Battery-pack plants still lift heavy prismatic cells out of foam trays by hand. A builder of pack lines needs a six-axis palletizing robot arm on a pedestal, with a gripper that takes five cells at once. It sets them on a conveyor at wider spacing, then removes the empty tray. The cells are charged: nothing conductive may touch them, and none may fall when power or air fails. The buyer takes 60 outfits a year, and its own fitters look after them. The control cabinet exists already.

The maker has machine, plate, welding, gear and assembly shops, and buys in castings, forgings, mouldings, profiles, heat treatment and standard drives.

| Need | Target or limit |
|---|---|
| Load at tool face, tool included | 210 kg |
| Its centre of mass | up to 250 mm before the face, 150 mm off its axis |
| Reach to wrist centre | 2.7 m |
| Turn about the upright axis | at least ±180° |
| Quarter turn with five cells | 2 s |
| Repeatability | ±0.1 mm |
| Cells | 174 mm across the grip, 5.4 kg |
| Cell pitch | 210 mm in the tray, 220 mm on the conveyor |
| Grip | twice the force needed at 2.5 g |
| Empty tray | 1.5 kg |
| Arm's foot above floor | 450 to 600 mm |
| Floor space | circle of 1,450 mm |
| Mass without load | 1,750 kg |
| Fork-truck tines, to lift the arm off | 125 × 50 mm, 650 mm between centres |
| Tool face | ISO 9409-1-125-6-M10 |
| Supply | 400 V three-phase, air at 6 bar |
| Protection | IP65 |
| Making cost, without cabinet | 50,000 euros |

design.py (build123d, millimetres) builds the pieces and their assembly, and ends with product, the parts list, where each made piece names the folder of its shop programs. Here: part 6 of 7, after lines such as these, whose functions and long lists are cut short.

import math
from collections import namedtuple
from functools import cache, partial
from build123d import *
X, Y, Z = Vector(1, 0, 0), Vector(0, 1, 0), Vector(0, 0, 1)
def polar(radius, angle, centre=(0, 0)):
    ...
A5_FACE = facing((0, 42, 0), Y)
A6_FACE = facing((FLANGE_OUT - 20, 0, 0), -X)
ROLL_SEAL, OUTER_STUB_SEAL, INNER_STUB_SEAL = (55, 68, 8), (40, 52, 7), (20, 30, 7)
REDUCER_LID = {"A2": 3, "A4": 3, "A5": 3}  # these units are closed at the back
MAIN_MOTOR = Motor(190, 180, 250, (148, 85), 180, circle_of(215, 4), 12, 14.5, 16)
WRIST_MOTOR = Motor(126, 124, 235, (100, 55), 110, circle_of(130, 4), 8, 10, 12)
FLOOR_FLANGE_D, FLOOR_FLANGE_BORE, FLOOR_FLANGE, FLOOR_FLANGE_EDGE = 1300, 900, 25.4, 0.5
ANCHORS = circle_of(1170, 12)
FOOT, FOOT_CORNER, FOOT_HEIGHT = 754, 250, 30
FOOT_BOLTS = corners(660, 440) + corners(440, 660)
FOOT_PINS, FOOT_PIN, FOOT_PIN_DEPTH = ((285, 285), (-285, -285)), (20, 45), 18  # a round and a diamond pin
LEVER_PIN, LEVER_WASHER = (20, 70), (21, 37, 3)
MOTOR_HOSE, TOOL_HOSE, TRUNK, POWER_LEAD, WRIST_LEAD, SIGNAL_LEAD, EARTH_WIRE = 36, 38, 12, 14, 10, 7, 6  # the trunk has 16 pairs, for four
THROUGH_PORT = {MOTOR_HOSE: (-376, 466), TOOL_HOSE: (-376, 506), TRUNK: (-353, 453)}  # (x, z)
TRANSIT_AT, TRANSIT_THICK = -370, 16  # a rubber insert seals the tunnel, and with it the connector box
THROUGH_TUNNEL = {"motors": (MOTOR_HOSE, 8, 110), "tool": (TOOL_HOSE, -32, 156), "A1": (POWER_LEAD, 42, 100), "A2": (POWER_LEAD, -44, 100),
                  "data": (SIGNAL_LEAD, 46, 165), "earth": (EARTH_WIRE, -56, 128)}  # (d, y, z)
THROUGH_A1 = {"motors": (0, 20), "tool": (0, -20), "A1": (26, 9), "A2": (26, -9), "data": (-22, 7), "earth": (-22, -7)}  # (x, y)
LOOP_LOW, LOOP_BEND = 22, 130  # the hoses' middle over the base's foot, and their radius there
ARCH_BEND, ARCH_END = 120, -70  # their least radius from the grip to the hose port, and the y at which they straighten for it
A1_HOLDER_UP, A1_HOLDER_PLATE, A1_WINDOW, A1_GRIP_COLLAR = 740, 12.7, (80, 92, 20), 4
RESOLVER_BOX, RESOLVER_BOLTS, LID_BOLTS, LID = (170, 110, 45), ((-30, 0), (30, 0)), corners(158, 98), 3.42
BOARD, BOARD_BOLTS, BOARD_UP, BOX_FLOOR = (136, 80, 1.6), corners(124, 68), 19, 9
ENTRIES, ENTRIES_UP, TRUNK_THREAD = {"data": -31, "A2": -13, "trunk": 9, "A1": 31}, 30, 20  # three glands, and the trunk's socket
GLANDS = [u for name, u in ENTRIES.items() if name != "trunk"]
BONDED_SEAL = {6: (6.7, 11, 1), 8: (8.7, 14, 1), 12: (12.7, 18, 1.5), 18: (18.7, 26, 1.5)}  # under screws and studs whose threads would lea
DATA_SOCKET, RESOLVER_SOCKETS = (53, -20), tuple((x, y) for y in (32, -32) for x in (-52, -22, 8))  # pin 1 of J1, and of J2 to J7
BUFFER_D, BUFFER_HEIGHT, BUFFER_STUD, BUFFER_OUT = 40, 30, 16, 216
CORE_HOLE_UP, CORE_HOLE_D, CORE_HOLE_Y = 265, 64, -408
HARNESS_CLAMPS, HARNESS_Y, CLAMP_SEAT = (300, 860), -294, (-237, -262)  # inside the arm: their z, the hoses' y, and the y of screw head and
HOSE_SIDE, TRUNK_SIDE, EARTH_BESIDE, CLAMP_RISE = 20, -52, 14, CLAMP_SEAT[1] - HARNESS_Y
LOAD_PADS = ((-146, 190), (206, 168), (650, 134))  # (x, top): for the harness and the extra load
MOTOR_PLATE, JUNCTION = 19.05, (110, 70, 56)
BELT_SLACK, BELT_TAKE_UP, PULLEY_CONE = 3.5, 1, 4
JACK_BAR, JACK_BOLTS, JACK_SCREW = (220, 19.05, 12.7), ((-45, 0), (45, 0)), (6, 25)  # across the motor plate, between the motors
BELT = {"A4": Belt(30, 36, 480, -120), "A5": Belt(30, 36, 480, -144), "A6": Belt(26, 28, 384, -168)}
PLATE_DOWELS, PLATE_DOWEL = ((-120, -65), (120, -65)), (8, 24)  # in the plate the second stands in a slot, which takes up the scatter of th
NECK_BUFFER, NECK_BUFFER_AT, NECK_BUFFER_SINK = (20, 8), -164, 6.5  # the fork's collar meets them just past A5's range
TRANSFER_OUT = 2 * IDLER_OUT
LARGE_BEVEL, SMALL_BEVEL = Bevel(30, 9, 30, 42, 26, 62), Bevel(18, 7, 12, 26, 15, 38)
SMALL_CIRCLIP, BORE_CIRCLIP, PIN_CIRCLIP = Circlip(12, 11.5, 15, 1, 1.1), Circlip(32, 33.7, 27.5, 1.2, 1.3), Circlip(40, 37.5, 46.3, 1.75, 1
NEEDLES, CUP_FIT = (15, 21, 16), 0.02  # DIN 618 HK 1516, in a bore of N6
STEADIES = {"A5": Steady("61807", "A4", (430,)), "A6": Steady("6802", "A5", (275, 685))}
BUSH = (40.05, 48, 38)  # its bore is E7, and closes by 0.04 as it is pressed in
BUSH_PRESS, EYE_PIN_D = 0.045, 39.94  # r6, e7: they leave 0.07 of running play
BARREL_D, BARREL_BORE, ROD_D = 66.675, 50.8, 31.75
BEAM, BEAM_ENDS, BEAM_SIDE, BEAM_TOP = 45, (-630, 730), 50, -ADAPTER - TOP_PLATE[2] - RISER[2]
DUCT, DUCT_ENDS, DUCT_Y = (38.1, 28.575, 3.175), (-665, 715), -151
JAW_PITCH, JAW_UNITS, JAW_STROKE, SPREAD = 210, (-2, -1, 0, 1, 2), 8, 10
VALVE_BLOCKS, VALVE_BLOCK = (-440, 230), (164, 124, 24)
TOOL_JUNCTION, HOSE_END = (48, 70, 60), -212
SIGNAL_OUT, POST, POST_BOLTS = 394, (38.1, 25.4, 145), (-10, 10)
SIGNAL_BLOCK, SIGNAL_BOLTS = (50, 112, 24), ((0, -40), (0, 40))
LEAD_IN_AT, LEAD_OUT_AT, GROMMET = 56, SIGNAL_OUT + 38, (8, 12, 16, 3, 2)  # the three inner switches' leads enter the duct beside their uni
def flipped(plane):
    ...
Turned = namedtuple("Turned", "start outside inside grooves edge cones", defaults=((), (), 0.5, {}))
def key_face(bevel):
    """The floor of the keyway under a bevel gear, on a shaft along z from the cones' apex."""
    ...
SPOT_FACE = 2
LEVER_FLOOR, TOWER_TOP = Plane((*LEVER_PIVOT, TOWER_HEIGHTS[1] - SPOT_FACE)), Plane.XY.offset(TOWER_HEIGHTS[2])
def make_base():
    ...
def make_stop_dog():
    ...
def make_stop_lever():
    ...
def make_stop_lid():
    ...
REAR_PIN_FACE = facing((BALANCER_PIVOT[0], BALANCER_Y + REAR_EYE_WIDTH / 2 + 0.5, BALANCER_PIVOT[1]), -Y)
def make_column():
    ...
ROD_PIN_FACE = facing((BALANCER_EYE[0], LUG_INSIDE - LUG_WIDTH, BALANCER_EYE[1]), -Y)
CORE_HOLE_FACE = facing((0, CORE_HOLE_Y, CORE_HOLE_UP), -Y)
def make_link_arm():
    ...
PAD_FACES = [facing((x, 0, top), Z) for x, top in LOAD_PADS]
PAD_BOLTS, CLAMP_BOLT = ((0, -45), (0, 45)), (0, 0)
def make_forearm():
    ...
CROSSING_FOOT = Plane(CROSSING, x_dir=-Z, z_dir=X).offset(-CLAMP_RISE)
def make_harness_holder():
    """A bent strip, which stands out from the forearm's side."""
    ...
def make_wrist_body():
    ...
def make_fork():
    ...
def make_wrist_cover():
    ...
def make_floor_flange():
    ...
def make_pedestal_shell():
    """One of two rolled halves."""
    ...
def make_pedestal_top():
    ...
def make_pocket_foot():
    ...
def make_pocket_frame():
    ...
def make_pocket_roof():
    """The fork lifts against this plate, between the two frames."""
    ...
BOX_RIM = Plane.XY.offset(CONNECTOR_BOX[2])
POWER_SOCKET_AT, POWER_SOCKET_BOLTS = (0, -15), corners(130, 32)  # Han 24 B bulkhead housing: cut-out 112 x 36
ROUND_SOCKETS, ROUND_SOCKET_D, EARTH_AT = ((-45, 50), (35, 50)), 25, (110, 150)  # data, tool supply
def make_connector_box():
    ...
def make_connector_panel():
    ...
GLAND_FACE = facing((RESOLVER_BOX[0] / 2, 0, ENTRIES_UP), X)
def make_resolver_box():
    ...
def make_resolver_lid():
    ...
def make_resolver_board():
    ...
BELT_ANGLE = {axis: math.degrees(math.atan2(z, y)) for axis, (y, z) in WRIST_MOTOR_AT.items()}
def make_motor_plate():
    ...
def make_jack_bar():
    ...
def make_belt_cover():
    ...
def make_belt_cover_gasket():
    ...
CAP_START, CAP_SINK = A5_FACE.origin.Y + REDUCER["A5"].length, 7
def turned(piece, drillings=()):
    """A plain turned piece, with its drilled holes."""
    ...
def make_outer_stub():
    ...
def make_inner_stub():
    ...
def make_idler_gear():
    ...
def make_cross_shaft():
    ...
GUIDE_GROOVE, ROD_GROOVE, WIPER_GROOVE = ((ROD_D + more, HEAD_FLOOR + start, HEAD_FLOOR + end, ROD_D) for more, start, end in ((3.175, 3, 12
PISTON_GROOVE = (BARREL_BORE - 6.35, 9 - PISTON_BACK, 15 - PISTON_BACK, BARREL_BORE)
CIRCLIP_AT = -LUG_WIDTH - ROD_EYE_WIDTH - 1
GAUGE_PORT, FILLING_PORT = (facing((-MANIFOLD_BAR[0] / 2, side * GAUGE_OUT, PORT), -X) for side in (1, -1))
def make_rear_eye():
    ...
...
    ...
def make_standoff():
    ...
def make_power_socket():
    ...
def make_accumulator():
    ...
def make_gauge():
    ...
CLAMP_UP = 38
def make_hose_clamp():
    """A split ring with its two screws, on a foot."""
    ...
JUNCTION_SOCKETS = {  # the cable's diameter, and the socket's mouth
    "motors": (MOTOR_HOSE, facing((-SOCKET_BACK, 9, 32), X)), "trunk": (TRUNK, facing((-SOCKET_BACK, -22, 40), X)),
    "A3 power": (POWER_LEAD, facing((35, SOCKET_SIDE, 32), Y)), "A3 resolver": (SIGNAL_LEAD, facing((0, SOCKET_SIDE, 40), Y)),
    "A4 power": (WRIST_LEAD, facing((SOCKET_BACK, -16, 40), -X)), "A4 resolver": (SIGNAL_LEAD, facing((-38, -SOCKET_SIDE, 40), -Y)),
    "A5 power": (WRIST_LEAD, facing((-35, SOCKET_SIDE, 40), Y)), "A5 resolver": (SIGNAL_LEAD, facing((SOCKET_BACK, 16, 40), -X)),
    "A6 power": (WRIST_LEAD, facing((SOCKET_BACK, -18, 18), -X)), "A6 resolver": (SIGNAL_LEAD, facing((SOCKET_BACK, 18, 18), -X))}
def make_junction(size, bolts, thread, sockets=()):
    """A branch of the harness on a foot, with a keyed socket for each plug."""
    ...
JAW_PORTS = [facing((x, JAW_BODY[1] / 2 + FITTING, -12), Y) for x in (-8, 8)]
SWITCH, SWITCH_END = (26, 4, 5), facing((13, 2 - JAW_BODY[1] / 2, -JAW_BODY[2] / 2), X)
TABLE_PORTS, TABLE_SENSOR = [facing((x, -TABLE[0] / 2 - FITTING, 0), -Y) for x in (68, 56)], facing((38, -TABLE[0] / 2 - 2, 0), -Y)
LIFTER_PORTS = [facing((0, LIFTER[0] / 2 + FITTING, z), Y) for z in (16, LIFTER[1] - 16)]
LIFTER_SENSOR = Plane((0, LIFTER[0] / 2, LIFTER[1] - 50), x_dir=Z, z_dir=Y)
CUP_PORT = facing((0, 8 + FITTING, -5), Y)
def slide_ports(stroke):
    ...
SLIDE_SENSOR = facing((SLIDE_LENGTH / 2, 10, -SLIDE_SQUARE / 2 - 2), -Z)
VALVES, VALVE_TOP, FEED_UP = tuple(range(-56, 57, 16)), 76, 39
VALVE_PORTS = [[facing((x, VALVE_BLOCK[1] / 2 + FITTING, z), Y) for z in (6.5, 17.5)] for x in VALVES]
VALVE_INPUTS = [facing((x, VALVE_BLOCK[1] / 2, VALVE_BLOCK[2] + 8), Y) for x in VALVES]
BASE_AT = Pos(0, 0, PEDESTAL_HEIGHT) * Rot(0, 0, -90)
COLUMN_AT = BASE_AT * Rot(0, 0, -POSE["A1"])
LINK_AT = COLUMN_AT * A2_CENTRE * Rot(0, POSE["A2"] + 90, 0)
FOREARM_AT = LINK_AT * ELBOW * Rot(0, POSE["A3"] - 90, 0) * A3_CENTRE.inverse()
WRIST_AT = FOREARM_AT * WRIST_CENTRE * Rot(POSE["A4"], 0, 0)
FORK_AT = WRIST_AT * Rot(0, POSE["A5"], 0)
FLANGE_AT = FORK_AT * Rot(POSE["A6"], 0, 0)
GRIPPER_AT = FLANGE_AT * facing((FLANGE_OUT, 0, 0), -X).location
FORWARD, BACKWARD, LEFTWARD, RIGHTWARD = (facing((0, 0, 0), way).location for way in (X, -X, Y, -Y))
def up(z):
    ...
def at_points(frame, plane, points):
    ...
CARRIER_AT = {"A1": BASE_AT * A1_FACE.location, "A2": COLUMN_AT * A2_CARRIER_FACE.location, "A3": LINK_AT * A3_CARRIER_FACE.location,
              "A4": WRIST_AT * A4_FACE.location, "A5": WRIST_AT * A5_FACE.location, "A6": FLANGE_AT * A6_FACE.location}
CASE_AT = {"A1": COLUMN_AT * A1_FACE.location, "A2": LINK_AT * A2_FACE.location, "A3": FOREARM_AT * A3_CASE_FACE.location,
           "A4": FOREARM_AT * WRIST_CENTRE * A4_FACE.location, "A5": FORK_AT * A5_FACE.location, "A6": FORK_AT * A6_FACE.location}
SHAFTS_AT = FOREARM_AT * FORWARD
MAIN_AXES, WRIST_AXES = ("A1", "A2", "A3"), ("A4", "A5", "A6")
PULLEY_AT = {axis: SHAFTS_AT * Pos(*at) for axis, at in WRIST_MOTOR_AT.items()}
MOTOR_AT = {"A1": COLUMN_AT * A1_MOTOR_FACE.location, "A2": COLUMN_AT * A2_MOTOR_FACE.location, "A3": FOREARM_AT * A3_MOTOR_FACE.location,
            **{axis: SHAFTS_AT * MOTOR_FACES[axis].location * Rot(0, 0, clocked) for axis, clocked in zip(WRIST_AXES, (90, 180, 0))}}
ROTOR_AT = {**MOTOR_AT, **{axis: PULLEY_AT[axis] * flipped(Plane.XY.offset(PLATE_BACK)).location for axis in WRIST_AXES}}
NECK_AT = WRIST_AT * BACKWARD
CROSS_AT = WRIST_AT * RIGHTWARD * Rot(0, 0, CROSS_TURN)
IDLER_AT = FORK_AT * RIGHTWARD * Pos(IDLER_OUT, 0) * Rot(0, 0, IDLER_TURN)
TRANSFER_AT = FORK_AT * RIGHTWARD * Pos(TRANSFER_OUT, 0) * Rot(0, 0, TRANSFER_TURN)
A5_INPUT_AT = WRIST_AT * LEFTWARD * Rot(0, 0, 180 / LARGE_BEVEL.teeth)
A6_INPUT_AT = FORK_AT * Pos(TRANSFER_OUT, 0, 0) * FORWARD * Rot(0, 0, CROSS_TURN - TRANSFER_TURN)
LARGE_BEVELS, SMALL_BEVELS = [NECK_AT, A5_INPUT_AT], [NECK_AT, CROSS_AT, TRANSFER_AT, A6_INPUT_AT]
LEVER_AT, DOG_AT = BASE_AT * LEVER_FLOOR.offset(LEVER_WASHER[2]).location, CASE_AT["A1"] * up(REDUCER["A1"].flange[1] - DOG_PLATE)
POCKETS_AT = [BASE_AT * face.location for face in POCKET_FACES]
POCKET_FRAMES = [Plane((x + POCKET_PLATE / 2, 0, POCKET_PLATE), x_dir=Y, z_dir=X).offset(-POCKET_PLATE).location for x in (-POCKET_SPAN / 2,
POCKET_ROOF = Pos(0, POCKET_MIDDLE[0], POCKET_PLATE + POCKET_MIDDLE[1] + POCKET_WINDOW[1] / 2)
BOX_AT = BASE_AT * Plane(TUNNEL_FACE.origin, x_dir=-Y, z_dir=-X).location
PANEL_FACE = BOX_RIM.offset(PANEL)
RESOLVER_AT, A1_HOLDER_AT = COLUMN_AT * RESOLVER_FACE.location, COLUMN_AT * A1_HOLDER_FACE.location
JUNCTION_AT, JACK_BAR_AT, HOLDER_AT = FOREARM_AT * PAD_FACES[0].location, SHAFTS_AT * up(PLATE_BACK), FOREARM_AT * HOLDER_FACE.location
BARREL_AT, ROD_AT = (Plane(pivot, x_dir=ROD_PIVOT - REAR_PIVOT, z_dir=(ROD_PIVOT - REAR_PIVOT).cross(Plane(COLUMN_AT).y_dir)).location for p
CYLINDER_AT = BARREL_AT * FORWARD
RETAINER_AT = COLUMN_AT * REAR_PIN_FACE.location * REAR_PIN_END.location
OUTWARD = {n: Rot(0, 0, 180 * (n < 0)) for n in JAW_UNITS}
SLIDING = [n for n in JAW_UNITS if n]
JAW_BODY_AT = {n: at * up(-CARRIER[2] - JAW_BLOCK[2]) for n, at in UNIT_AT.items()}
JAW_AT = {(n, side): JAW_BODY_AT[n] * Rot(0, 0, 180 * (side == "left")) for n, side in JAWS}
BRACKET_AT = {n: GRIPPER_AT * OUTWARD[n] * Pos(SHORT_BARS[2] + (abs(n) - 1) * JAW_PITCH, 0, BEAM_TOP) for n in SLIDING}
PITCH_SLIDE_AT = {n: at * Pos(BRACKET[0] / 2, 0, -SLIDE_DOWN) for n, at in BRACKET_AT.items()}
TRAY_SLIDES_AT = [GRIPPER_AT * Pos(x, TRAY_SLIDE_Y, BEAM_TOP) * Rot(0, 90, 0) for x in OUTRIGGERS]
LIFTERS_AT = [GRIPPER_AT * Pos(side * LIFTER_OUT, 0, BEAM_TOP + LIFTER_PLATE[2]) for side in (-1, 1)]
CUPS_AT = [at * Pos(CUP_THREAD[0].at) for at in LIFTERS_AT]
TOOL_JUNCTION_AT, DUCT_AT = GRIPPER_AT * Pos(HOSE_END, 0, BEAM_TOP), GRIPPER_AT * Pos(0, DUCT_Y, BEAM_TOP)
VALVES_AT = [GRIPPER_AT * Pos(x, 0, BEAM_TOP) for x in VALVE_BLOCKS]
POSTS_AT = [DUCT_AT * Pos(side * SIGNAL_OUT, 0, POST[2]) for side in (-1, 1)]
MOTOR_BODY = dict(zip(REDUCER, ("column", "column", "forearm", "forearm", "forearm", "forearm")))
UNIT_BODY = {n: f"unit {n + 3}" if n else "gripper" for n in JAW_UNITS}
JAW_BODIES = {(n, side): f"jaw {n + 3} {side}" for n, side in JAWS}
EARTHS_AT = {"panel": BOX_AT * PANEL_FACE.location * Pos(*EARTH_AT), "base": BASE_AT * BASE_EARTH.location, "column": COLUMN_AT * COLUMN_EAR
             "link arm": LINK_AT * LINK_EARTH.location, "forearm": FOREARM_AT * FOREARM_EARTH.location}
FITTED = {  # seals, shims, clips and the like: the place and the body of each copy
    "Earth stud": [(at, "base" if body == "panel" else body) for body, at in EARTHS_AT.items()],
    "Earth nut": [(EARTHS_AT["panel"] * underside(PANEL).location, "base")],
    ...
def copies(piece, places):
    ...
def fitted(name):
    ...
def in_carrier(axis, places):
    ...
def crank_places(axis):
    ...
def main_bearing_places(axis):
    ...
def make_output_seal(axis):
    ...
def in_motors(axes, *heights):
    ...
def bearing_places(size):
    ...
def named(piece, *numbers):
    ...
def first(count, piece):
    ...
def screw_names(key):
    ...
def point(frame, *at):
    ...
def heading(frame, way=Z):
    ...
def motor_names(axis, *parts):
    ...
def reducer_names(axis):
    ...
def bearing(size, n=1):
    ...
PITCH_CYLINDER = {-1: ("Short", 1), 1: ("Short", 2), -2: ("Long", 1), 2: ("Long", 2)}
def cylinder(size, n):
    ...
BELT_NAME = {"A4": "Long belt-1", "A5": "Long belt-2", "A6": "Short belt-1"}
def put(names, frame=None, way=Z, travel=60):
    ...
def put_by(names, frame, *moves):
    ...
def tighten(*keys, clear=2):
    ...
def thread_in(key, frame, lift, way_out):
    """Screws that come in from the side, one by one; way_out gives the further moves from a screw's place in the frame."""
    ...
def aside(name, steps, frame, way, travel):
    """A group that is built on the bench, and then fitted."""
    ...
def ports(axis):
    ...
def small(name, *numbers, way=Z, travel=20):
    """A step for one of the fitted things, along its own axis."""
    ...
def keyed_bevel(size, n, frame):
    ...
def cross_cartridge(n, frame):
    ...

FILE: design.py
def order_of_wrist():
    inner = [put("Inner stub shaft-1"), put(bearing("6902"), NECK_AT, -Z, 110), small("Stub circlip", way=-Z, travel=100)]
    stubs = [put("Outer stub shaft-1"), put(bearing("6206"), NECK_AT, -Z), put(bearing("61908"), NECK_AT), put("Large shim-1", NECK_AT, -Z), put("Key-1", NECK_AT, X, 8),
             small("Needle bearing", way=-Z), *aside("inner stub", inner, NECK_AT, Z, 160), small("Snap ring", travel=55), small("Inner stub seal", way=-Z, travel=50),
             put("Small shim-1", NECK_AT, -Z), put("Key-3", NECK_AT, X, 8)]
    sleeve = [put("Neck sleeve-1"), small("Outer stub seal"), small("Sleeve O-ring", way=-Z, travel=90)]
    trunnion = [put("Trunnion-1"), put(bearing("61812"), CROSS_AT, -Z, 85), small("Trunnion O-ring", way=-Z, travel=50)]
    body = [put("Wrist body-1"), small("Neck buffer", 1), small("Neck buffer", 2), small("Neck wave washer", travel=200),
            *aside("stub shafts", stubs, NECK_AT, Z, 250), *aside("neck sleeve", sleeve, NECK_AT, Z, 110), *tighten("neck sleeve"),
            put_by("Large bevel gear-1", WRIST_AT, (50, 0, 0), (0, 90, 0)), small("Gear set screw", travel=40),
            put_by("Small bevel gear-1", WRIST_AT, (26, 0, 0), (0, 80, 0)), put_by("Small circlip-1", WRIST_AT, (10, 0, 0), (0, 80, 0))]
    flange_reducer = [put(reducer_names("A6")), *keyed_bevel("Small", 4, A6_INPUT_AT), small("A6 case O-ring"), small("Small face O-ring", 3, way=-Z)]
    bend_reducer = [put(reducer_names("A5")), *keyed_bevel("Large", 2, A5_INPUT_AT), small("Large face O-ring", 2, way=-Z), small("Cap O-ring")]
    past_collar = lambda p: [(2 * p.X, 0, 2 * p.Z)] if p.Z > -30 else [(math.copysign(118, p.X + 1) - p.X, 0, 0), (0, 0, -200)]
    idler = [put("Idler gear-1"), put(bearing("6201"), IDLER_AT), small("Bore circlip")]
    return [
        *aside("wrist body", body, WRIST_AT, X, 40), *thread_in("A4 carrier", WRIST_AT, 44, lambda p: [(0, p.Y, p.Z)]),
        put("Fork-1", FORK_AT, X, 260), small("Pivot seal", travel=50), *aside("trunnion", trunnion, CROSS_AT, Z, 120), *tighten("trunnion", clear=180),
        *aside("bend reducer", bend_reducer, WRIST_AT, Y, 130), *thread_in("A5 carrier", WRIST_AT, 26.5, past_collar),
        put("Drum cap-1", WRIST_AT, Y), *tighten("A5 case"), *ports("A5"),
        *aside("cross shaft", cross_cartridge(1, CROSS_AT), CROSS_AT, Z, 140), *aside("transfer shaft", cross_cartridge(2, TRANSFER_AT), TRANSFER_AT, Z, 140),
        put("Idler pin-1", IDLER_AT), *aside("idler", idler, IDLER_AT, Z, 40), small("Small circlip", 5),
        *aside("cover", [put("Wrist cover-1"), small("Cover seal")], CROSS_AT, Z, 60), *tighten("cover"),
        *aside("flange reducer", flange_reducer, FORK_AT, X, 60), *tighten("A6 case"), *ports("A6"), put("Tool flange-1", FORK_AT, X), *tighten("A6 carrier")]


def order_of_shafts():
    from_behind = lambda names, travel=130: put(names, SHAFTS_AT, -Z, travel)
    steady = lambda axis, n: [from_behind(bearing(STEADIES[axis].bearing, n), 860), from_behind(f"{axis} steady jacket-{n}", 860)]
    shaft = lambda axis: [put(f"{axis} drive shaft-1"), *[step for n in range(len(STEADIES[axis].places), 0, -1) for step in steady(axis, n)]]
    on_hub = {"A4": (("61912", Z), ("61811", Z)), "A5": (("61909", Z), ("61808", Z)), "A6": (("6805", Z), ("6005", -Z))}
    pulley = lambda axis: [put(f"{axis} shaft pulley-1"), *[put(bearing(size), SHAFTS_AT, way, 100) for size, way in on_hub[axis]]]
    motor = lambda axis: [put(motor_names(axis)), put(f"{axis} motor pulley-1", SHAFTS_AT), put(screw_names(f"{axis} pulley"), SHAFTS_AT)]
    nest = [*pulley("A4"), *[step for axis in WRIST_AXES[1:] for step in aside(f"{axis} pulley", pulley(axis), SHAFTS_AT, -Z, 180)]]
    into_belt = lambda axis: put_by(f"@{axis} motor", SHAFTS_AT, (*polar(-BELT_SLACK, BELT_ANGLE[axis]), 0), (0, 0, -110))
    holder = [put("Harness holder-1"), small("Harness clamp", 3), *tighten("crossing clamp")]
    return [
        from_behind("A4 drive shaft-1", 1320), *[step for axis in STEADIES for step in aside(f"{axis} drive shaft", shaft(axis), SHAFTS_AT, -Z, 1320)],
        *aside("pulleys", nest, SHAFTS_AT, -Z, 200), *[from_behind(BELT_NAME[axis]) for axis in WRIST_AXES],
        from_behind(first(2, "Plate dowel")), from_behind("Wave washer-1"), from_behind("Motor plate-1"), *tighten("motor plate"), from_behind("Jack bar-1"), *tighten("jack bar"),
        *[step for n, axis in enumerate(WRIST_AXES, 1)
          for step in ({"group": f"{axis} motor", "steps": motor(axis)}, into_belt(axis), small("Jack screw", n, travel=32), *tighten(f"{axis} motor"))],
        *[step for k in (1, 2) for step in (small("Belt cover gasket", k), small("Belt cover", k), *tighten(f"belt cover {k}"))],
        put(["Harness junction-1", *first(2, "Hose clamp")], FOREARM_AT), *tighten("junction"), *aside("harness holder", holder, HOLDER_AT, Z, 60), *tighten("harness holder")]


def order_of_balancer():
    rings = lambda name, way, travel: [small(f"{name} {kind}", way=way, travel=travel) for kind in ("back-up ring", "O-ring")]
    head = [put("Cylinder head-1"), *[put(f"{piece}-1", CYLINDER_AT, Z, 40) for piece in ("Guide ring", "Rod seal", "Rod wiper")], *rings("Manifold", Z, 100), *rings("Step", Z, 100)]
    rod = [put("Piston rod-1"), *rings("Piston", -Z, 35), put("Piston-1", CYLINDER_AT, -Z), put("Piston seal-1", CYLINDER_AT, -Z, 20)]
    whole = [put("Barrel-1"), small("Barrel nut", way=-Z, travel=40), put("Rear eye-1", CYLINDER_AT, -Z), put("Eye bush-1", BARREL_AT, -Y), small("Vent filter"), *rings("Barrel", Z, 70),
             *aside("piston", rod, CYLINDER_AT, Z, 320), *aside("cylinder head", head, CYLINDER_AT, Z, 320), put("Manifold-1", CYLINDER_AT, Z, 280), small("Lock nut", travel=240),
             put("Rod eye-1", CYLINDER_AT), put("Eye bush-2", BARREL_AT, Y), small("Bonded seal M18", 1, 2), small("Bonded seal M12"),
             *[put_by(f"Accumulator-{k}", BARREL_AT, (-14, 0, 0), (0, 0, side * 120)) for k, side in ((1, 1), (2, -1))], put("Pressure gauge-1", CYLINDER_AT * GAUGE_PORT.location),
             small("Oil plug", len(FITTED["Oil plug"])), small("Bursting disc"), small("Filling coupling")]
    swung = {"turn": {"at": point(BARREL_AT), "axis": heading(BARREL_AT, Y), "angle": 11}}  # it is hung on the rear pin, and swung up behind the link arm's lug
    return [{"group": "counterbalance", "steps": whole}, {**put("@counterbalance", BARREL_AT, -Y, 260), **swung}, put("Pin retainer-1", RETAINER_AT), *tighten("retainer"),
            put("Rod pin-1", BARREL_AT, -Y, 150), small("Pin set screw", travel=45), put("Circlip-1", BARREL_AT, Y, 8)]


def order_of_gripper():
    above, below = (lambda names, way=way: put(names, GRIPPER_AT, way) for way in (Z, -Z))

    def unit(k, n):
        fingers = [step for j, side in ((2 * k - 1, "right"), (2 * k, "left"))
                   for step in (*aside(f"finger {j}", [put(f"Finger-{j}"), small("Finger pad", j, way=-Z)], JAW_AT[n, side], X, 60), *tighten(JAW_BODIES[n, side]))]
        steps = [put(f"Carrier plate-{k}"), below(f"Jaw block-{k}"), below([f"Air gripper body-{k}", f"Jaw switch-{k}", *named("Air gripper jaw", 2 * k - 1, 2 * k), *named("Jaw spring", *range(4 * k - 3, 4 * k + 1))]),
                 *tighten(f"jaw body {n}"), below(f"Cell pad-{k}"), *tighten(f"cell pad {n}"), *fingers]
        return [*aside(f"jaw unit {k}", steps, GRIPPER_AT, -Z, 110), *tighten(f"carrier {n}", *[f"lug {n}"] * bool(n))]

    pitch_cylinder = lambda k, n: [put(f"Cylinder bracket-{k}"), put(cylinder(*PITCH_CYLINDER[n]), BRACKET_AT[n], X), *tighten(f"cylinder {n}"),
                                   put(f"Pitch lug-{k}", BRACKET_AT[n], X), *tighten(f"pitch rod {n}")]
    to_middle = lambda n: [60 * v for v in heading(GRIPPER_AT * OUTWARD[n], X * (3 - 2 * abs(n)))]
    slid = {name: to_middle(n) for k, n in enumerate(SLIDING, 1) for name in named("Carriage", 2 * k - 1, 2 * k)}
    covered = screw_names("rails")[1::3]
    rail_screws = [{**below(covered), "aside": slid}, below([name for name in screw_names("rails") if name not in covered])]
    duct = [put("Cable duct-1"), small("Grommet", 1, 2, 3), small("Grommet", 4, 5)]
    frame = [put(first(2, "Beam")), above(first(4, "Cross bar") + first(2, "Outrigger")), *tighten("bars"),
             *aside("duct", duct, GRIPPER_AT, -Z, 60), above(first(2, "Signal post")), *tighten("duct", clear=30),
             *[step for k, n in enumerate(SLIDING, 1) for step in aside(f"pitch cylinder {k}", pitch_cylinder(k, n), GRIPPER_AT, -Z, 60)],
             below(first(2, "Slide table body") + first(2, "Slide table")), *tighten("brackets", "tables"),
             below(first(4, "Rail") + first(8, "Carriage")), *rail_screws, above(first(2, "Lifter plate")),
             *tighten("lifter plates"), put(first(2, "Signal block"), GRIPPER_AT, -Y), *tighten("signal blocks"),
             below(first(2, "Tray arm")), *tighten("tray arm 1", "tray arm 2"), put(first(2, "Tray jaw"), GRIPPER_AT, -Y), *tighten("tray jaw 1", "tray jaw 2")]
    return [below("Tool dowel-1"), below("Gripper adapter-1"), below("Top plate-1"), *tighten("top plate"), below("Riser-1"),
            *aside("rear riser", [put("Riser-2"), below(first(2, "Frame dowel"))], GRIPPER_AT, -Z, 60),
            *aside("gripper frame", frame, GRIPPER_AT, -Z, 200), below(first(4, "Beam washer")), *tighten("beams"), below(first(2, "Centre spacer")),
            *[step for n in sorted(JAW_UNITS, key=abs) for step in unit(n + 3, n)],
            above([*first(2, "Valve block"), "Tool junction-1"]), *tighten("valves", "tool junction"),
            put(first(2, "Lifter cylinder") + first(2, "Lifter rod"), GRIPPER_AT, Z, 200), below(first(2, "Suction cup"))]


# ---------------------------------------------------------------- cables
TAIL, AIR_MAIN, AIR_LINE, HOSE_TIE = 2.5, 8, 4, 3


def on(body, frame, *stations):
    """Stations (point, direction) of a cable, given in a frame of that body."""
    return [[body, point(frame, *at), heading(frame, way)] for at, way in stations]


def cable(d, *runs, finish="black rubber"):
    return {"d": d, "finish": finish, "through": [station for run in runs for station in run]}


def hose_tie(body, at, way):
    """A cable tie round the tool hose, at one of its stations."""
    ring = [((*polar(TOOL_HOSE / 2, a), 0), (*polar(1, a + 90), 0)) for a in range(0, 361, 60)]
    return cable(HOSE_TIE, on(body, Plane(at, z_dir=way).location, *ring), finish="#c9cbc4 plastic")


def into_motor(axis, socket):
    mouth = motor_plugs(MAIN_MOTOR if axis in MAIN_AXES else WRIST_MOTOR)[socket]
    return on(MOTOR_BODY[axis], MOTOR_AT[axis], (mouth.origin, -mouth.z_dir))


def in_transit(name):
    return (TRANSIT_AT, *THROUGH_TUNNEL[name][1:]), X


RISE_START, RISE_END = LOOP_LOW + LOOP_BEND, A1_HOLDER_UP + A1_HOLDER_PLATE + A1_GRIP_COLLAR


def bend(centre, radius, ahead, first, last):
    """Stations along an upright arc. It runs along `ahead` at 0 degrees, under its centre, and upward at 90."""
    steps = math.ceil(abs(last - first) / 24)
    turns = [polar(1, first + (last - first) * k / steps) for k in range(steps + 1)]
    return [(centre + (ahead * sin - Z * cos) * radius, (ahead * cos + Z * sin) * math.copysign(1, last - first)) for cos, sin in turns]


def hanging_loop(name, low=LOOP_LOW):
    """From the transit down to z = low in an S, and round to the foot of the rise."""
    foot, start, radius = Vector(*THROUGH_A1[name], RISE_START), Vector(in_transit(name)[0]), RISE_START - low
    ahead = Vector(foot.X - start.X, foot.Y - start.Y).normalized()
    slope, belly = math.degrees(math.acos(1 - (start.Z - low) / (2 * radius))), foot - ahead * radius
    back, down = polar(2 * radius, 90 - slope)
    return [(start, ahead), *bend(belly - ahead * back - Z * down, radius, -ahead, 180, 180 + slope)[:-1], *bend(belly, radius, ahead, -slope, 90)[:-1]]


def beside_loop(name):
    """From the transit a power lead hangs beside the hoses, and rises in front of them."""
    side = math.copysign(1, THROUGH_A1[name][1])
    return [in_transit(name), ((-LOOP_BEND, side * 62, LOOP_LOW), X), ((6, side * 36, 62), (1, side * -0.5, 1.1))]


def up_a1(name, *loop):
    """By way of its loop in the base, straight up A1's hollow and through the grip."""
    at = THROUGH_A1[name]
    return [*on("base", BASE_AT, *loop, ((*at, RISE_START), Z)), *on("column", COLUMN_AT, ((*at, A1_HOLDER_UP), Z), ((*at, RISE_END), Z))]


def through_base(socket, depth, name, loop):
    """From the back of a socket, through its hole in the transit and up A1."""
    return [*on("base", BOX_AT * PANEL_FACE.location, ((*socket, -depth), -Z)), *up_a1(name, *loop(name))]


def over_column(name):
    """A hose's arch from A1's grip back over the deck, down beside the resolver box and round toward the hose port."""
    x, z = THROUGH_PORT[THROUGH_TUNNEL[name][0]]
    centre = Vector(x, ARCH_END, THROUGH_PORT[TOOL_HOSE][1] + ARCH_BEND)
    start, end = Vector(*THROUGH_A1[name], RISE_END), centre + Y * (centre.Z - z)
    back, fall = Vector(start.X - end.X, start.Y - end.Y).normalized(), RISE_END + ARCH_BEND - centre.Z
    return on("column", COLUMN_AT, *bend(start - back * ARCH_BEND, ARCH_BEND, back, 90, 180)[1:], *bend(end + back * fall, fall, back, 180, 270)[1:],
              *bend(centre, centre.Z - z, -Y, -90, 0)[1:])


def through_link(d, out, sag, mouth, low, high, drop=24):
    """From the column's hose port, out to y = out, in a loop into the link arm's mouth, through its clamps at x = low and high, and out at the elbow."""
    x, z = THROUGH_PORT[d]
    return [*on("column", COLUMN_AT, ((x, -85, z), -Y), ((x, out + 122, z), -Y), ((x + 124, out, z - drop), (1, 0, -0.2)), sag),
            *on("link arm", LINK_AT, mouth, ((low, -320, 70), Z), ((low, HARNESS_Y, HARNESS_CLAMPS[0]), Z),
                (((low + high) / 2, -316 + 0.55 * (low - high), sum(HARNESS_CLAMPS) / 2), (high - low, 0, 400)),
                ((high, HARNESS_Y, HARNESS_CLAMPS[1]), Z), ((high, HARNESS_Y + 18, 985), Z), ((high, -324, 1100), (0, -1, 0.8)))]


def round_elbow(bow, side, beside=0):
    """Forward from the elbow's mouth by way of the bow, and through the hole at `side` in the clamp on the holder."""
    return [*on("forearm", FOREARM_AT, bow), *on("forearm", FOREARM_AT * CROSSING_FOOT.location, ((side, 0, CLAMP_RISE - beside), Y))]


def earth_wires():
    """10 mm2, from stud to stud: no bearing has to carry the earth. The forearm's comes in the motor hose."""
    stud = lambda name, way: on("base" if name == "panel" else name, EARTHS_AT[name], ((0, 0, -11 if name == "panel" else 9), way))
    wire = partial(cable, EARTH_WIRE, finish="#5f9c3a plastic")
    return [
        wire(stud("panel", (-0.3, -1, -0.4)), on("base", BOX_AT * PANEL_FACE.location, ((76, 30, -40), (-0.8, -1, -0.1)), ((POWER_SOCKET_AT[0] + 24, POWER_SOCKET_AT[1] + 10, -14), Z))),
        wire(stud("panel", (0, -0.6, -1)), on("base", BASE_AT, in_transit("earth"), ((-200, -62, 140), X)), stud("base", (1, 0.2, -0.2))),
        wire(stud("base", (-1, 0, 0.3)), up_a1("earth", ((-160, -100, 120), (-0.1, 0.2, -1)), ((-100, -56, 52), (1, 0.7, 0))),
             on("column", COLUMN_AT, ((-58, -20, 795), (-1, -0.4, 0)), ((-95, -36, 750), -Z), ((-80, -48, 470), -Z)), stud("column", (-1, 0.5, -0.4))),
        wire(on("forearm", JUNCTION_AT, ((-14, -JUNCTION[1] / 2, 26), -Y)), on("forearm", FOREARM_AT, ((-128, -76, 202), (1, 0, -0.4))), stud("forearm", (0.7, 0.7, -0.1))),
        cable(EARTH_WIRE, stud("link arm", (0, 0.3, 1)), on("link arm", LINK_AT, ((-35, -355, 1190), (-0.3, -1, 0.1))), round_elbow(((135, -426, 32), (1, 0.05, 0.4)), TRUNK_SIDE, EARTH_BESIDE),
              on("forearm", FOREARM_AT, ((328, -138, 170), (-0.5, 0.7, 0.5)), ((206, -58, 205), (-1, 0.1, 0))), stud("forearm", -X))]


def gripper_lines():
    """Air and bus to the valve blocks, two tubes from a valve to each cylinder, one from an ejector to each cup, and a lead from each sensor."""
    gripper, duct = partial(on, "gripper", GRIPPER_AT), partial(on, "gripper", DUCT_AT)
    (left, right), end, feed = VALVE_BLOCKS, VALVE_BLOCK[0] / 2, BEAM_TOP + FEED_UP

    def tubes(valve, body, frame, ports, behind, under=False, rise=0):
        """From the valve's ports and input round the rear beam, as far out as y = behind; those of a pitch cylinder pass under the rail."""
        block, n, lines = VALVES_AT[valve // len(VALVES)], valve % len(VALVES), []
        for k, (d, start, port) in enumerate(zip((AIR_LINE, AIR_LINE, TAIL), [*VALVE_PORTS[n], VALVE_INPUTS[n]], ports)):
            a, b = ((GRIPPER_AT.inverse() * at * Pos(face.origin)).position for at, face in ((block, start), (frame, port)))
            below = []
            if under:
                b = (GRIPPER_AT.inverse() * frame * Pos((6, 22, 14)[k], 0, -46)).position + Y * BEAM_SIDE
                below = [(b, -Y)]
            loop = [(((a.X + b.X) / 2, behind + 6 * k, (a.Z + b.Z) / 2 + rise * (1 + k / 4)), (b.X - a.X, 0, b.Z - a.Z))] * bool(behind)
            lines.append(cable(d, on("gripper", block, (start.origin, start.z_dir)), gripper(*loop, *below), on(body, frame, (port.origin, -port.z_dir))))
        return lines

    def switch_lead(n):
        """The outer units stand under their signal blocks; the others' leads run in the duct."""
        way, lane = 1 if n > -1 else -1, 2.8 * abs(n) - 1.4
        enter, leave, middle = n * JAW_PITCH + LEAD_IN_AT, way * LEAD_OUT_AT, -DUCT[1] / 2
        block = partial(on, "gripper", POSTS_AT[n > -1] * POST_FACE.location)
        start = on(UNIT_BODY[n], JAW_BODY_AT[n], (SWITCH_END.origin, X), (SWITCH_END.origin + (22, -6, 0), X), ((LEAD_IN_AT, -52, 10), Z)) + duct(((enter, 42, middle - 22), Z))
        if abs(n) == 2:
            return cable(TAIL, start, duct(((leave + 26 * way, 14, 40), (0, -1, 0.6))), block(((way * SIGNAL_BLOCK[0] / 2, -40, 12), X * -way)))
        return cable(TAIL, start, duct(((enter, 22, middle), -Y), ((enter + 20 * way, lane, middle), X * way), ((leave - 13 * way, lane, middle - 5), X * way), ((leave, lane, -6), Z),
                                       ((leave, lane, 3), Z)), block(((way * 20, -SIGNAL_BLOCK[1] / 2, 10 - lane), Y)))

    jaws = lambda valve, n, behind: tubes(valve, UNIT_BODY[n], JAW_BODY_AT[n], JAW_PORTS, behind)
    pitch = lambda valve, n, behind, rise=0: tubes(valve, "gripper", PITCH_SLIDE_AT[n], [*slide_ports(abs(n) * SPREAD), SLIDE_SENSOR], behind, True, rise)
    tray = lambda valve, k: tubes(valve, "gripper", TRAY_SLIDES_AT[k], [*TABLE_PORTS, TABLE_SENSOR], 0)
    lifter = lambda valve, k: tubes(valve, "gripper", LIFTERS_AT[k], [*LIFTER_PORTS, LIFTER_SENSOR], 110, rise=56)
    cup = lambda valve, k, behind: tubes(valve, f"lifter {k + 1}", CUPS_AT[k], [CUP_PORT], behind)
    return [
        *[cable(d, gripper(((HOSE_END + way * TOOL_JUNCTION[0] / 2, y, feed), X * way), ((x - way * end, y, feed), X * way)))
          for x, way in ((left, -1), (right, 1)) for d, y in ((AIR_MAIN, 10), (SIGNAL_LEAD, -10))],
        *[cable(SIGNAL_LEAD, gripper(((x + way * end, -28, feed + 14), X * way), ((way * (SIGNAL_OUT + out), -100, feed + 60), (0, -0.6, 1)), ((way * (SIGNAL_OUT + 40), -160, feed + 152), (-way, -0.5, 0))),
                on("gripper", POSTS_AT[k] * POST_FACE.location, ((0, SIGNAL_BLOCK[1] / 2, 12), -Y))) for k, (x, way, out) in enumerate(((left, -1, 160), (right, 1, 120)))],
        *lifter(0, 0), *cup(1, 0, 200), *jaws(2, -2, 125), *pitch(3, -2, 104), *tray(4, 0), *jaws(5, -1, 122), *pitch(6, -1, 100, -22),
        *jaws(8, 0, 125), *pitch(9, 1, 104), *jaws(10, 1, 125), *jaws(11, 2, 110), *cup(12, 1, 135), *pitch(13, 2, 98), *tray(14, 1), *lifter(15, 1),
        *map(switch_lead, JAW_UNITS)]

def list_cables():
    column, forearm, fork, gripper = (partial(on, body, frame) for body, frame in (("column", COLUMN_AT), ("forearm", FOREARM_AT), ("fork", FORK_AT), ("gripper", GRIPPER_AT)))
    gland = lambda name, way: on("column", RESOLVER_AT * GLAND_FACE.location, *[((ENTRIES[name], 0, z), Z * way) for z in (-7 if name == "trunk" else -14, 22)[::way]])
    pole = lambda x: (POWER_SOCKET_AT[0] + x, POWER_SOCKET_AT[1])
    branch = lambda name, way=1: on("forearm", JUNCTION_AT * JUNCTION_SOCKETS[name][1].location, ((0, 0, -3), Z * way))
    clamp = lambda k, way: [((LOAD_PADS[k][0] + way * u, 0, LOAD_PADS[k][1] + CLAMP_UP), X * way) for u in (-18, 18)]
    over_wrist = fork(((-112, 0, 5), (0, -0.36, 0.93)), ((4, -186, 100), (0.88, -0.46, -0.1))) + gripper(((HOSE_END, 0, BEAM_TOP + TOOL_JUNCTION[2] + 45), -Z))

    def tail(name, *stations):
        """The stripped end of a cable, from a gland to its plug on the resolver board."""
        return cable(TAIL, gland(name, -1)[1:], on("column", RESOLVER_AT * up(BOARD_UP), *stations))

    return [
        cable(MOTOR_HOSE, through_base(pole(-6), 14, "motors", hanging_loop), over_column("motors"),
              through_link(MOTOR_HOSE, -338, ((105, -322, 357), (1, 0.02, -0.04)), ((-16, -322, -150), (0.57, 0.12, 0.81)), HOSE_SIDE, -HOSE_SIDE),
              round_elbow(((150, -450, 0), (1, 0.05, 0.35)), -HOSE_SIDE), forearm(((364, -98, 140), (-0.35, 0.7, 0.6)), *clamp(1, -1)), branch("motors", -1)),
        cable(TOOL_HOSE, through_base(ROUND_SOCKETS[1], 10, "tool", hanging_loop), over_column("tool"),
              through_link(TOOL_HOSE, -350, ((118, -356, 392), (1, 0, -0.15)), ((-50, -333, -111), (0.46, 0.48, 0.75)), -HOSE_SIDE, HOSE_SIDE),
              round_elbow(((190, -454, -42), (1, 0, 0.3)), HOSE_SIDE), forearm(((465, -115, 100), (0.6, 0.55, 0.55)), *clamp(2, 1)),
              over_wrist, gripper(((HOSE_END, 0, BEAM_TOP + TOOL_JUNCTION[2]), -Z))),
        *[hose_tie(*station) for station in over_wrist],
        cable(POWER_LEAD, through_base(pole(-40), 14, "A1", beside_loop),
              column(((8, 82, 835), (-0.6, 1, 0.1)), ((-130, 115, 790), (-1, -0.15, -0.7)), ((-228, 80, 640), (0, 0, -1))), into_motor("A1", 0)),
        cable(POWER_LEAD, through_base(pole(40), 14, "A2", beside_loop), column(((66, 52, 830), (0.6, 1, 0.1)), ((120, 125, 735), (0.3, 0.2, -1))), into_motor("A2", 0)),
        cable(SIGNAL_LEAD, through_base(ROUND_SOCKETS[0], 10, "data", partial(hanging_loop, low=54)), column(((-85, 0, 820), (-1, -0.1, 0)), ((-190, -24, 710), (-0.5, -0.1, -1))), gland("data", -1)),
        cable(SIGNAL_LEAD, gland("A1", 1), column(((-250, 110, 650), (0, 1, 0.2)), ((-130, 270, 630), (1, 0.3, 0))), into_motor("A1", 1)),
        cable(SIGNAL_LEAD, gland("A2", 1), column(((-130, 45, 685), (1, 0.7, 0.2)), ((20, 125, 685), (1, 0.5, -0.3)), ((150, 180, 540), (1, 0.4, -0.5)), ((285, 192, 505), X)), into_motor("A2", 1)),
        cable(TRUNK, gland("trunk", 1)[1:], column(((-254, 14, 605), (-0.5, 1, 0)), ((-340, 20, 590), (-1, -0.5, -0.5)), ((-334, -34, 500), (0, -0.3, -1))),
              through_link(TRUNK, -306, ((110, -298, 396), (1, 0, 0)), ((-76, -312, -88), (0.5, 0.1, 0.85)), TRUNK_SIDE, TRUNK_SIDE, 90),
              round_elbow(((135, -440, 27), (1, 0.05, 0.4)), TRUNK_SIDE), forearm(((340, -130, 170), (-0.5, 0.7, 0.5)), ((206, -46, 208), (-1, 0.1, 0))), branch("trunk", -1)),
        tail("data", ((DATA_SOCKET[0] + 2, DATA_SOCKET[1], 8), (-1, 0.8, -0.5))),
        *[tail(name, ((x + 32, 0.4 * y, 19), (-1, 0.012 * y, 0)), ((x + 9, y, 8), (-0.5, 0.02 * y, -0.8))) for name, (x, y) in zip(["A1", "A2"] + ["trunk"] * 4, RESOLVER_SOCKETS)],
        cable(POWER_LEAD, branch("A3 power"), forearm(((-20, 250, 150), (0.2, 0.5, -1))), into_motor("A3", 0)),
        cable(SIGNAL_LEAD, branch("A3 resolver"), forearm(((-150, 300, 40), (0, 0.5, -1))), into_motor("A3", 1)),
        cable(WRIST_LEAD, branch("A4 power"), into_motor("A4", 0)),
        cable(SIGNAL_LEAD, branch("A4 resolver"), forearm(((-346, -188, 100), (-1, 0, -0.5))), into_motor("A4", 1)),
        cable(WRIST_LEAD, branch("A5 power"), forearm(((-310, 215, 110), (-1, 0, -0.7))), into_motor("A5", 0)),
        cable(SIGNAL_LEAD, branch("A5 resolver"), into_motor("A5", 1)),
        cable(WRIST_LEAD, branch("A6 power"), forearm(((-270, -150, 110), (-0.2, -0.2, -1)), ((-335, -150, -25), (-0.3, 0, -1))), into_motor("A6", 0)),
        cable(SIGNAL_LEAD, branch("A6 resolver"), forearm(((-255, 145, 110), (0, 0.2, -1)), ((-360, 55, -195), (-0.6, -1, 0))), into_motor("A6", 1)),
        *earth_wires(), *gripper_lines()]


if __name__ == "__main__":
    assembly = Compound(children=[
        up(0) * make_floor_flange(),  # Floor flange-1
        *copies(make_pedestal_shell(), [up(FLOOR_FLANGE) * Rot(0, 0, a) for a in (0, 180)]),  # Pedestal shell
        BASE_AT * make_pedestal_top(),  # Pedestal top-1
        *copies(make_anchor(), [Pos(*p) for p in ANCHORS]),  # Floor anchor
        BASE_AT * Pos(*FOOT_PINS[0], -FOOT_PIN_DEPTH) * make_dowel(*FOOT_PIN),  # Foot pin-1
        BASE_AT * Pos(*FOOT_PINS[1], -FOOT_PIN_DEPTH) * Rot(0, 0, 45) * make_diamond_pin(),  # Diamond pin-1
        BASE_AT * make_base(),  # Base-1
        BASE_AT * make_transit(),  # Cable transit-1
        BASE_AT * LEVER_FLOOR.offset(-19).location * make_dowel(*LEVER_PIN),  # Lever pin-1
        BASE_AT * LEVER_FLOOR.location * make_ring(*LEVER_WASHER),  # Lever washer-1
        LEVER_AT * make_stop_lever(),  # Stop lever-1
        BASE_AT * TOWER_TOP.location * make_stop_lid(),  # Stop lid-1
        DOG_AT * make_stop_dog(),  # Stop dog-1
        *copies(make_ring(25, 44, 4), at_points(BASE_AT, TOP.offset(FOOT_HEIGHT - SPOT_FACE), FOOT_BOLTS)),  # Foot washer
        *copies(make_foot_bolt(), at_points(BASE_AT, TOP.offset(FOOT_HEIGHT - SPOT_FACE + 4), FOOT_BOLTS)),  # Foot bolt
        *copies(make_pocket_foot(), POCKETS_AT),  # Pocket foot
        *copies(make_pocket_frame(), [at * frame for at in POCKETS_AT for frame in POCKET_FRAMES]),  # Pocket frame
        *copies(make_pocket_roof(), [at * POCKET_ROOF for at in POCKETS_AT]),  # Pocket roof
        BOX_AT * make_connector_box(),  # Connector box-1
        BOX_AT * BOX_RIM.location * make_connector_panel(),  # Connector panel-1
        BOX_AT * PANEL_FACE.location * Pos(*POWER_SOCKET_AT) * make_power_socket(),  # Motor socket-1
        *copies(make_studded(32, 28, ROUND_SOCKET_D, 10), at_points(BOX_AT, PANEL_FACE, ROUND_SOCKETS)),  # Round socket
        *copies(make_nut(ROUND_SOCKET_D, 30, 5), at_points(BOX_AT, flipped(BOX_RIM), [(x, -y) for x, y in ROUND_SOCKETS])),  # Socket nut
        COLUMN_AT * make_column(),  # Column-1
        LINK_AT * make_link_arm(),  # Link arm-1
        LINK_AT * CORE_HOLE_FACE.location * turned(Turned(-12, [(CORE_HOLE_D + 1.4, 0), (CORE_HOLE_D + 8, 2)], [(CORE_HOLE_D - 5, 0), (0, 2)])),  # Core plug-1
        FOREARM_AT * make_forearm(),  # Forearm-1
        SHAFTS_AT * make_motor_plate(),  # Motor plate-1
        JACK_BAR_AT * make_jack_bar(),  # Jack bar-1
        *copies(make_set_screw(*JACK_SCREW), fitted("Jack screw")),  # Jack screw
        *copies(make_belt_cover(), fitted("Belt cover")),  # Belt cover
        *copies(make_belt_cover_gasket(), fitted("Belt cover gasket")),  # Belt cover gasket
        HOLDER_AT * make_harness_holder(),  # Harness holder-1
        SHAFTS_AT * make_wrist_housing(),  # Wrist housing-1
        WRIST_AT * make_wrist_body(),  # Wrist body-1
        FORK_AT * make_fork(),  # Fork-1
        FORK_AT * make_wrist_cover(),  # Wrist cover-1
        FORK_AT * LEFTWARD * make_drum_cap(),  # Drum cap-1
        FLANGE_AT * FORWARD * make_tool_flange(),  # Tool flange-1
        CASE_AT["A1"] * make_reducer_case("A1"),  # A1 reducer case-1
        CARRIER_AT["A1"] * make_reducer_carrier("A1"),  # A1 reducer carrier-1
        *copies(make_cycloid_disc("A1"), in_carrier("A1", disc_places("A1"))),  # A1 cycloid disc
        *copies(make_crankshaft("A1"), crank_places("A1")),  # A1 crankshaft
        *copies(make_main_bearing("A1"), main_bearing_places("A1")),  # A1 main bearing
        CASE_AT["A1"] * up(output_seal_at("A1")) * make_output_seal("A1"),  # A1 output seal-1
        ROTOR_AT["A1"] * make_main_input("A1"),  # A1 input shaft-1
        CARRIER_AT["A1"] * make_centre_gear(),  # A1 centre gear-1
        CASE_AT["A2"] * make_reducer_case("A2"),  # A2 reducer case-1
        CARRIER_AT["A2"] * make_reducer_carrier("A2"),  # A2 reducer carrier-1
        *copies(make_cycloid_disc("A2"), in_carrier("A2", disc_places("A2"))),  # A2 cycloid disc
        *copies(make_crankshaft("A2"), crank_places("A2")),  # A2 crankshaft
        *copies(make_main_bearing("A2"), main_bearing_places("A2")),  # A2 main bearing
        CASE_AT["A2"] * up(output_seal_at("A2")) * make_output_seal("A2"),  # A2 output seal-1
        ROTOR_AT["A2"] * make_main_input("A2"),  # A2 input shaft-1
        CASE_AT["A3"] * make_reducer_case("A3"),  # A3 reducer case-1
        CARRIER_AT["A3"] * make_reducer_carrier("A3"),  # A3 reducer carrier-1
        *copies(make_cycloid_disc("A3"), in_carrier("A3", disc_places("A3"))),  # A3 cycloid disc
        *copies(make_crankshaft("A3"), crank_places("A3")),  # A3 crankshaft
        *copies(make_main_bearing("A3"), main_bearing_places("A3")),  # A3 main bearing
        CASE_AT["A3"] * up(output_seal_at("A3")) * make_output_seal("A3"),  # A3 output seal-1
        ROTOR_AT["A3"] * make_main_input("A3"),  # A3 input shaft-1
        CASE_AT["A4"] * make_reducer_case("A4"),  # A4 reducer case-1
        CARRIER_AT["A4"] * make_reducer_carrier("A4"),  # A4 reducer carrier-1
        *copies(make_cycloid_disc("A4"), in_carrier("A4", disc_places("A4"))),  # A4 cycloid disc
        *copies(make_crankshaft("A4"), crank_places("A4")),  # A4 crankshaft
        *copies(make_main_bearing("A4"), main_bearing_places("A4")),  # A4 main bearing
        CASE_AT["A4"] * up(output_seal_at("A4")) * make_output_seal("A4"),  # A4 output seal-1
        CASE_AT["A4"] * make_a4_input(),  # A4 input shaft-1
        *copies(make_lip_seal(*ROLL_SEAL), fitted("A4 input seal")),  # A4 input seal
        CASE_AT["A5"] * make_reducer_case("A5"),  # A5 reducer case-1
        CARRIER_AT["A5"] * make_reducer_carrier("A5"),  # A5 reducer carrier-1
        *copies(make_cycloid_disc("A5"), in_carrier("A5", disc_places("A5"))),  # A5 cycloid disc
        *copies(make_crankshaft("A5"), crank_places("A5")),  # A5 crankshaft
        *copies(make_main_bearing("A5"), main_bearing_places("A5")),  # A5 main bearing
        CASE_AT["A5"] * up(output_seal_at("A5")) * make_output_seal("A5"),  # A5 output seal-1
        A5_INPUT_AT * make_bevel_input("A5", LARGE_BEVEL, TOP.offset(A5_FACE.origin.Y), CAP_START - REDUCER_LID["A5"] - 1),  # A5 input shaft-1
        CASE_AT["A6"] * make_reducer_case("A6"),  # A6 reducer case-1
        CARRIER_AT["A6"] * make_reducer_carrier("A6"),  # A6 reducer carrier-1
        *copies(make_cycloid_disc("A6"), in_carrier("A6", disc_places("A6"))),  # A6 cycloid disc
        *copies(make_crankshaft("A6"), crank_places("A6")),  # A6 crankshaft
        *copies(make_main_bearing("A6"), main_bearing_places("A6")),  # A6 main bearing
        CASE_AT["A6"] * up(output_seal_at("A6")) * make_output_seal("A6"),  # A6 output seal-1
        A6_INPUT_AT * make_bevel_input("A6", SMALL_BEVEL, underside(TRANSFER_OUT - A6_FACE.origin.X), A6_FACE.origin.X - TRANSFER_OUT - 2),  # A6 input shaft-1
        *copies(make_motor_housing(MAIN_MOTOR), in_motors(MAIN_AXES, 0)),  # Main motor housing
        *copies(make_motor_stator(MAIN_MOTOR), in_motors(MAIN_AXES, 0)),  # Main motor stator
        *copies(make_motor_rotor(MAIN_MOTOR), [ROTOR_AT[axis] for axis in MAIN_AXES]),  # Main motor rotor
        *copies(make_ring(MOTOR_BEARING[0] + 0.06, *MOTOR_BEARING[1:]), in_motors(MAIN_AXES, 6, MAIN_INSIDE.bearing)),  # Main motor bearing
        *copies(make_ring(31, 0.8 * MAIN_MOTOR.cap[0], 38), in_motors(MAIN_AXES, MAIN_INSIDE.brake)),  # Main motor brake
        *copies(make_ring(17, 0.8 * MAIN_MOTOR.cap[0], 20), in_motors(MAIN_AXES, MAIN_INSIDE.resolver + 2)),  # Main motor resolver
        *copies(make_motor_housing(WRIST_MOTOR), in_motors(WRIST_AXES, 0)),  # Wrist motor housing
        *copies(make_motor_stator(WRIST_MOTOR), in_motors(WRIST_AXES, 0)),  # Wrist motor stator
        *copies(make_motor_rotor(WRIST_MOTOR), [ROTOR_AT[axis] for axis in WRIST_AXES]),  # Wrist motor rotor
        *copies(make_ring(MOTOR_BEARING[0] + 0.06, *MOTOR_BEARING[1:]), in_motors(WRIST_AXES, 6, WRIST_INSIDE.bearing)),  # Wrist motor bearing
        *copies(make_ring(31, 0.8 * WRIST_MOTOR.cap[0], 38), in_motors(WRIST_AXES, WRIST_INSIDE.brake)),  # Wrist motor brake
        *copies(make_ring(17, 0.8 * WRIST_MOTOR.cap[0], 20), in_motors(WRIST_AXES, WRIST_INSIDE.resolver + 2)),  # Wrist motor resolver
        PULLEY_AT["A4"] * make_a4_motor_pulley(),  # A4 motor pulley-1
        SHAFTS_AT * make_a4_shaft_pulley(),  # A4 shaft pulley-1
        SHAFTS_AT * make_a4_drive_shaft(),  # A4 drive shaft-1
        PULLEY_AT["A5"] * make_a5_motor_pulley(),  # A5 motor pulley-1
        SHAFTS_AT * make_a5_shaft_pulley(),  # A5 shaft pulley-1
        SHAFTS_AT * make_a5_drive_shaft(),  # A5 drive shaft-1
        PULLEY_AT["A6"] * make_a6_motor_pulley(),  # A6 motor pulley-1
        SHAFTS_AT * make_a6_shaft_pulley(),  # A6 shaft pulley-1
        SHAFTS_AT * make_a6_drive_shaft(),  # A6 drive shaft-1
        *copies(make_belt(BELT["A4"]), fitted("Long belt")),  # Long belt
        *copies(make_belt(BELT["A6"]), fitted("Short belt")),  # Short belt
        NECK_AT * make_outer_stub(),  # Outer stub shaft-1
        NECK_AT * make_inner_stub(),  # Inner stub shaft-1
        NECK_AT * make_neck_sleeve(),  # Neck sleeve-1
        WRIST_AT * RIGHTWARD * make_trunnion(),  # Trunnion-1
        *copies(make_cross_shaft(), [CROSS_AT, TRANSFER_AT]),  # Cross shaft
        *copies(make_cross_spacer(), [CROSS_AT, TRANSFER_AT]),  # Cross spacer
        IDLER_AT * make_idler_gear(),  # Idler gear-1
        IDLER_AT * make_idler_pin(),  # Idler pin-1
        *copies(make_bevel(LARGE_BEVEL), LARGE_BEVELS),  # Large bevel gear
        *copies(make_bevel(SMALL_BEVEL), SMALL_BEVELS),  # Small bevel gear
        *copies(make_key(), [at * key_face(gear).location for gear, places in ((LARGE_BEVEL, LARGE_BEVELS), (SMALL_BEVEL, SMALL_BEVELS)) for at in places]),  # Key
        *copies(make_inner_ring("61812"), bearing_places("61812")),  # Bearing 61812 inner ring
        *copies(make_outer_ring("61812"), bearing_places("61812")),  # Bearing 61812 outer ring
        *copies(make_inner_ring("61808"), bearing_places("61808")),  # Bearing 61808 inner ring
        *copies(make_outer_ring("61808"), bearing_places("61808")),  # Bearing 61808 outer ring
        *copies(make_inner_ring("6805"), bearing_places("6805")),  # Bearing 6805 inner ring
        *copies(make_outer_ring("6805"), bearing_places("6805")),  # Bearing 6805 outer ring
        *copies(make_inner_ring("6005"), bearing_places("6005")),  # Bearing 6005 inner ring
        *copies(make_outer_ring("6005"), bearing_places("6005")),  # Bearing 6005 outer ring
        *copies(make_inner_ring("61912"), bearing_places("61912")),  # Bearing 61912 inner ring
        *copies(make_outer_ring("61912"), bearing_places("61912")),  # Bearing 61912 outer ring
        *copies(make_inner_ring("61811"), bearing_places("61811")),  # Bearing 61811 inner ring
        *copies(make_outer_ring("61811"), bearing_places("61811")),  # Bearing 61811 outer ring
        *copies(make_inner_ring("61909"), bearing_places("61909")),  # Bearing 61909 inner ring
        *copies(make_outer_ring("61909"), bearing_places("61909")),  # Bearing 61909 outer ring
        *copies(make_inner_ring("61807"), bearing_places("61807")),  # Bearing 61807 inner ring
        *copies(make_outer_ring("61807"), bearing_places("61807")),  # Bearing 61807 outer ring
        *copies(make_inner_ring("6206"), bearing_places("6206")),  # Bearing 6206 inner ring
        *copies(make_outer_ring("6206"), bearing_places("6206")),  # Bearing 6206 outer ring
        *copies(make_inner_ring("6307"), bearing_places("6307")),  # Bearing 6307 inner ring
        *copies(make_outer_ring("6307"), bearing_places("6307")),  # Bearing 6307 outer ring
        *copies(make_inner_ring("61908"), bearing_places("61908")),  # Bearing 61908 inner ring
        *copies(make_outer_ring("61908"), bearing_places("61908")),  # Bearing 61908 outer ring
        *copies(make_inner_ring("6902"), bearing_places("6902")),  # Bearing 6902 inner ring
        *copies(make_outer_ring("6902"), bearing_places("6902")),  # Bearing 6902 outer ring
        *copies(make_inner_ring("6802"), bearing_places("6802")),  # Bearing 6802 inner ring
        *copies(make_outer_ring("6802"), bearing_places("6802")),  # Bearing 6802 outer ring
        *copies(make_inner_ring("6004"), bearing_places("6004")),  # Bearing 6004 inner ring
        *copies(make_outer_ring("6004"), bearing_places("6004")),  # Bearing 6004 outer ring
        *copies(make_inner_ring("6201"), bearing_places("6201")),  # Bearing 6201 inner ring
        *copies(make_outer_ring("6201"), bearing_places("6201")),  # Bearing 6201 outer ring
        *copies(make_ring(*NEEDLES), fitted("Needle bearing")),  # Needle bearing
        *copies(make_studded(BUFFER_D, BUFFER_HEIGHT, 8, BUFFER_STUD), fitted("Buffer")),  # Buffer
        *copies(turned(Turned(0, [(NECK_BUFFER[0] - 0.2, NECK_BUFFER[1])])), fitted("Neck buffer")),  # Neck buffer
        *copies(make_cartridge(), fitted("Gauge cartridge")),  # Gauge cartridge
        *copies(make_studded(17, 3, 12, 9, 6), fitted("Oil plug")),  # Oil plug
        *copies(make_breather(), fitted("Breather")),  # Breather
        *copies(make_bursting_disc(), fitted("Bursting disc")),  # Bursting disc
        *copies(make_dowel(*PLATE_DOWEL), fitted("Plate dowel")),  # Plate dowel
        RESOLVER_AT * make_resolver_box(),  # Resolver box-1
        RESOLVER_AT * up(RESOLVER_BOX[2]) * make_resolver_lid(),  # Resolver lid-1
        RESOLVER_AT * up(BOARD_UP) * make_resolver_board(),  # Resolver board-1
        *copies(make_standoff(), at_points(RESOLVER_AT, TOP.offset(BOX_FLOOR), BOARD_BOLTS)),  # Standoff
        *copies(make_gland(), at_points(RESOLVER_AT, GLAND_FACE, row(GLANDS))),  # Cable gland
        RESOLVER_AT * GLAND_FACE.location * Pos(ENTRIES["trunk"], 0) * make_studded(24, 22, TRUNK_THREAD, 7),  # Trunk socket-1
        *copies(make_harness_clamp(), fitted("Harness clamp")),  # Harness clamp
        JUNCTION_AT * make_junction(JUNCTION, PAD_BOLTS, 8, JUNCTION_SOCKETS.values()),  # Harness junction-1
        *copies(make_hose_clamp(), [FOREARM_AT * face.location * Pos(*CLAMP_BOLT) for face in PAD_FACES[1:]]),  # Hose clamp
        BARREL_AT * RIGHTWARD * make_rear_eye(),  # Rear eye-1
        CYLINDER_AT * make_barrel(),  # Barrel-1
        CYLINDER_AT * make_cylinder_head(),  # Cylinder head-1
        CYLINDER_AT * make_manifold(),  # Manifold-1
        *copies(make_accumulator(), [at * up(BONDED_SEAL[18][2]) for at in fitted("Bonded seal M18")]),  # Accumulator
        CYLINDER_AT * GAUGE_PORT.offset(BONDED_SEAL[12][2]).location * make_gauge(),  # Pressure gauge-1
        CYLINDER_AT * up(ROD_GROOVE[1] + 0.5) * make_ring(ROD_D - 0.8, ROD_GROOVE[0], 4),  # Rod seal-1
        ROD_AT * FORWARD * make_piston(),  # Piston-1
        ROD_AT * FORWARD * up(PISTON_GROOVE[1] + 0.5) * make_ring(PISTON_GROOVE[0] - 1, BARREL_BORE + 0.8, 3.9),  # Piston seal-1
        ROD_AT * FORWARD * make_piston_rod(),  # Piston rod-1
        ROD_AT * RIGHTWARD * make_rod_eye(),  # Rod eye-1
        *copies(make_ring(BUSH[0], BUSH[1] + BUSH_PRESS, BUSH[2]), [at * RIGHTWARD * up(-BUSH[2] / 2) for at in (BARREL_AT, ROD_AT)]),  # Eye bush
        COLUMN_AT * REAR_PIN_FACE.location * make_rear_pin(),  # Rear pin-1
        LINK_AT * ROD_PIN_FACE.location * make_rod_pin(),  # Rod pin-1
        LINK_AT * ROD_PIN_FACE.location * up(CIRCLIP_AT - PIN_CIRCLIP.thickness) * make_circlip(PIN_CIRCLIP),  # Circlip-1
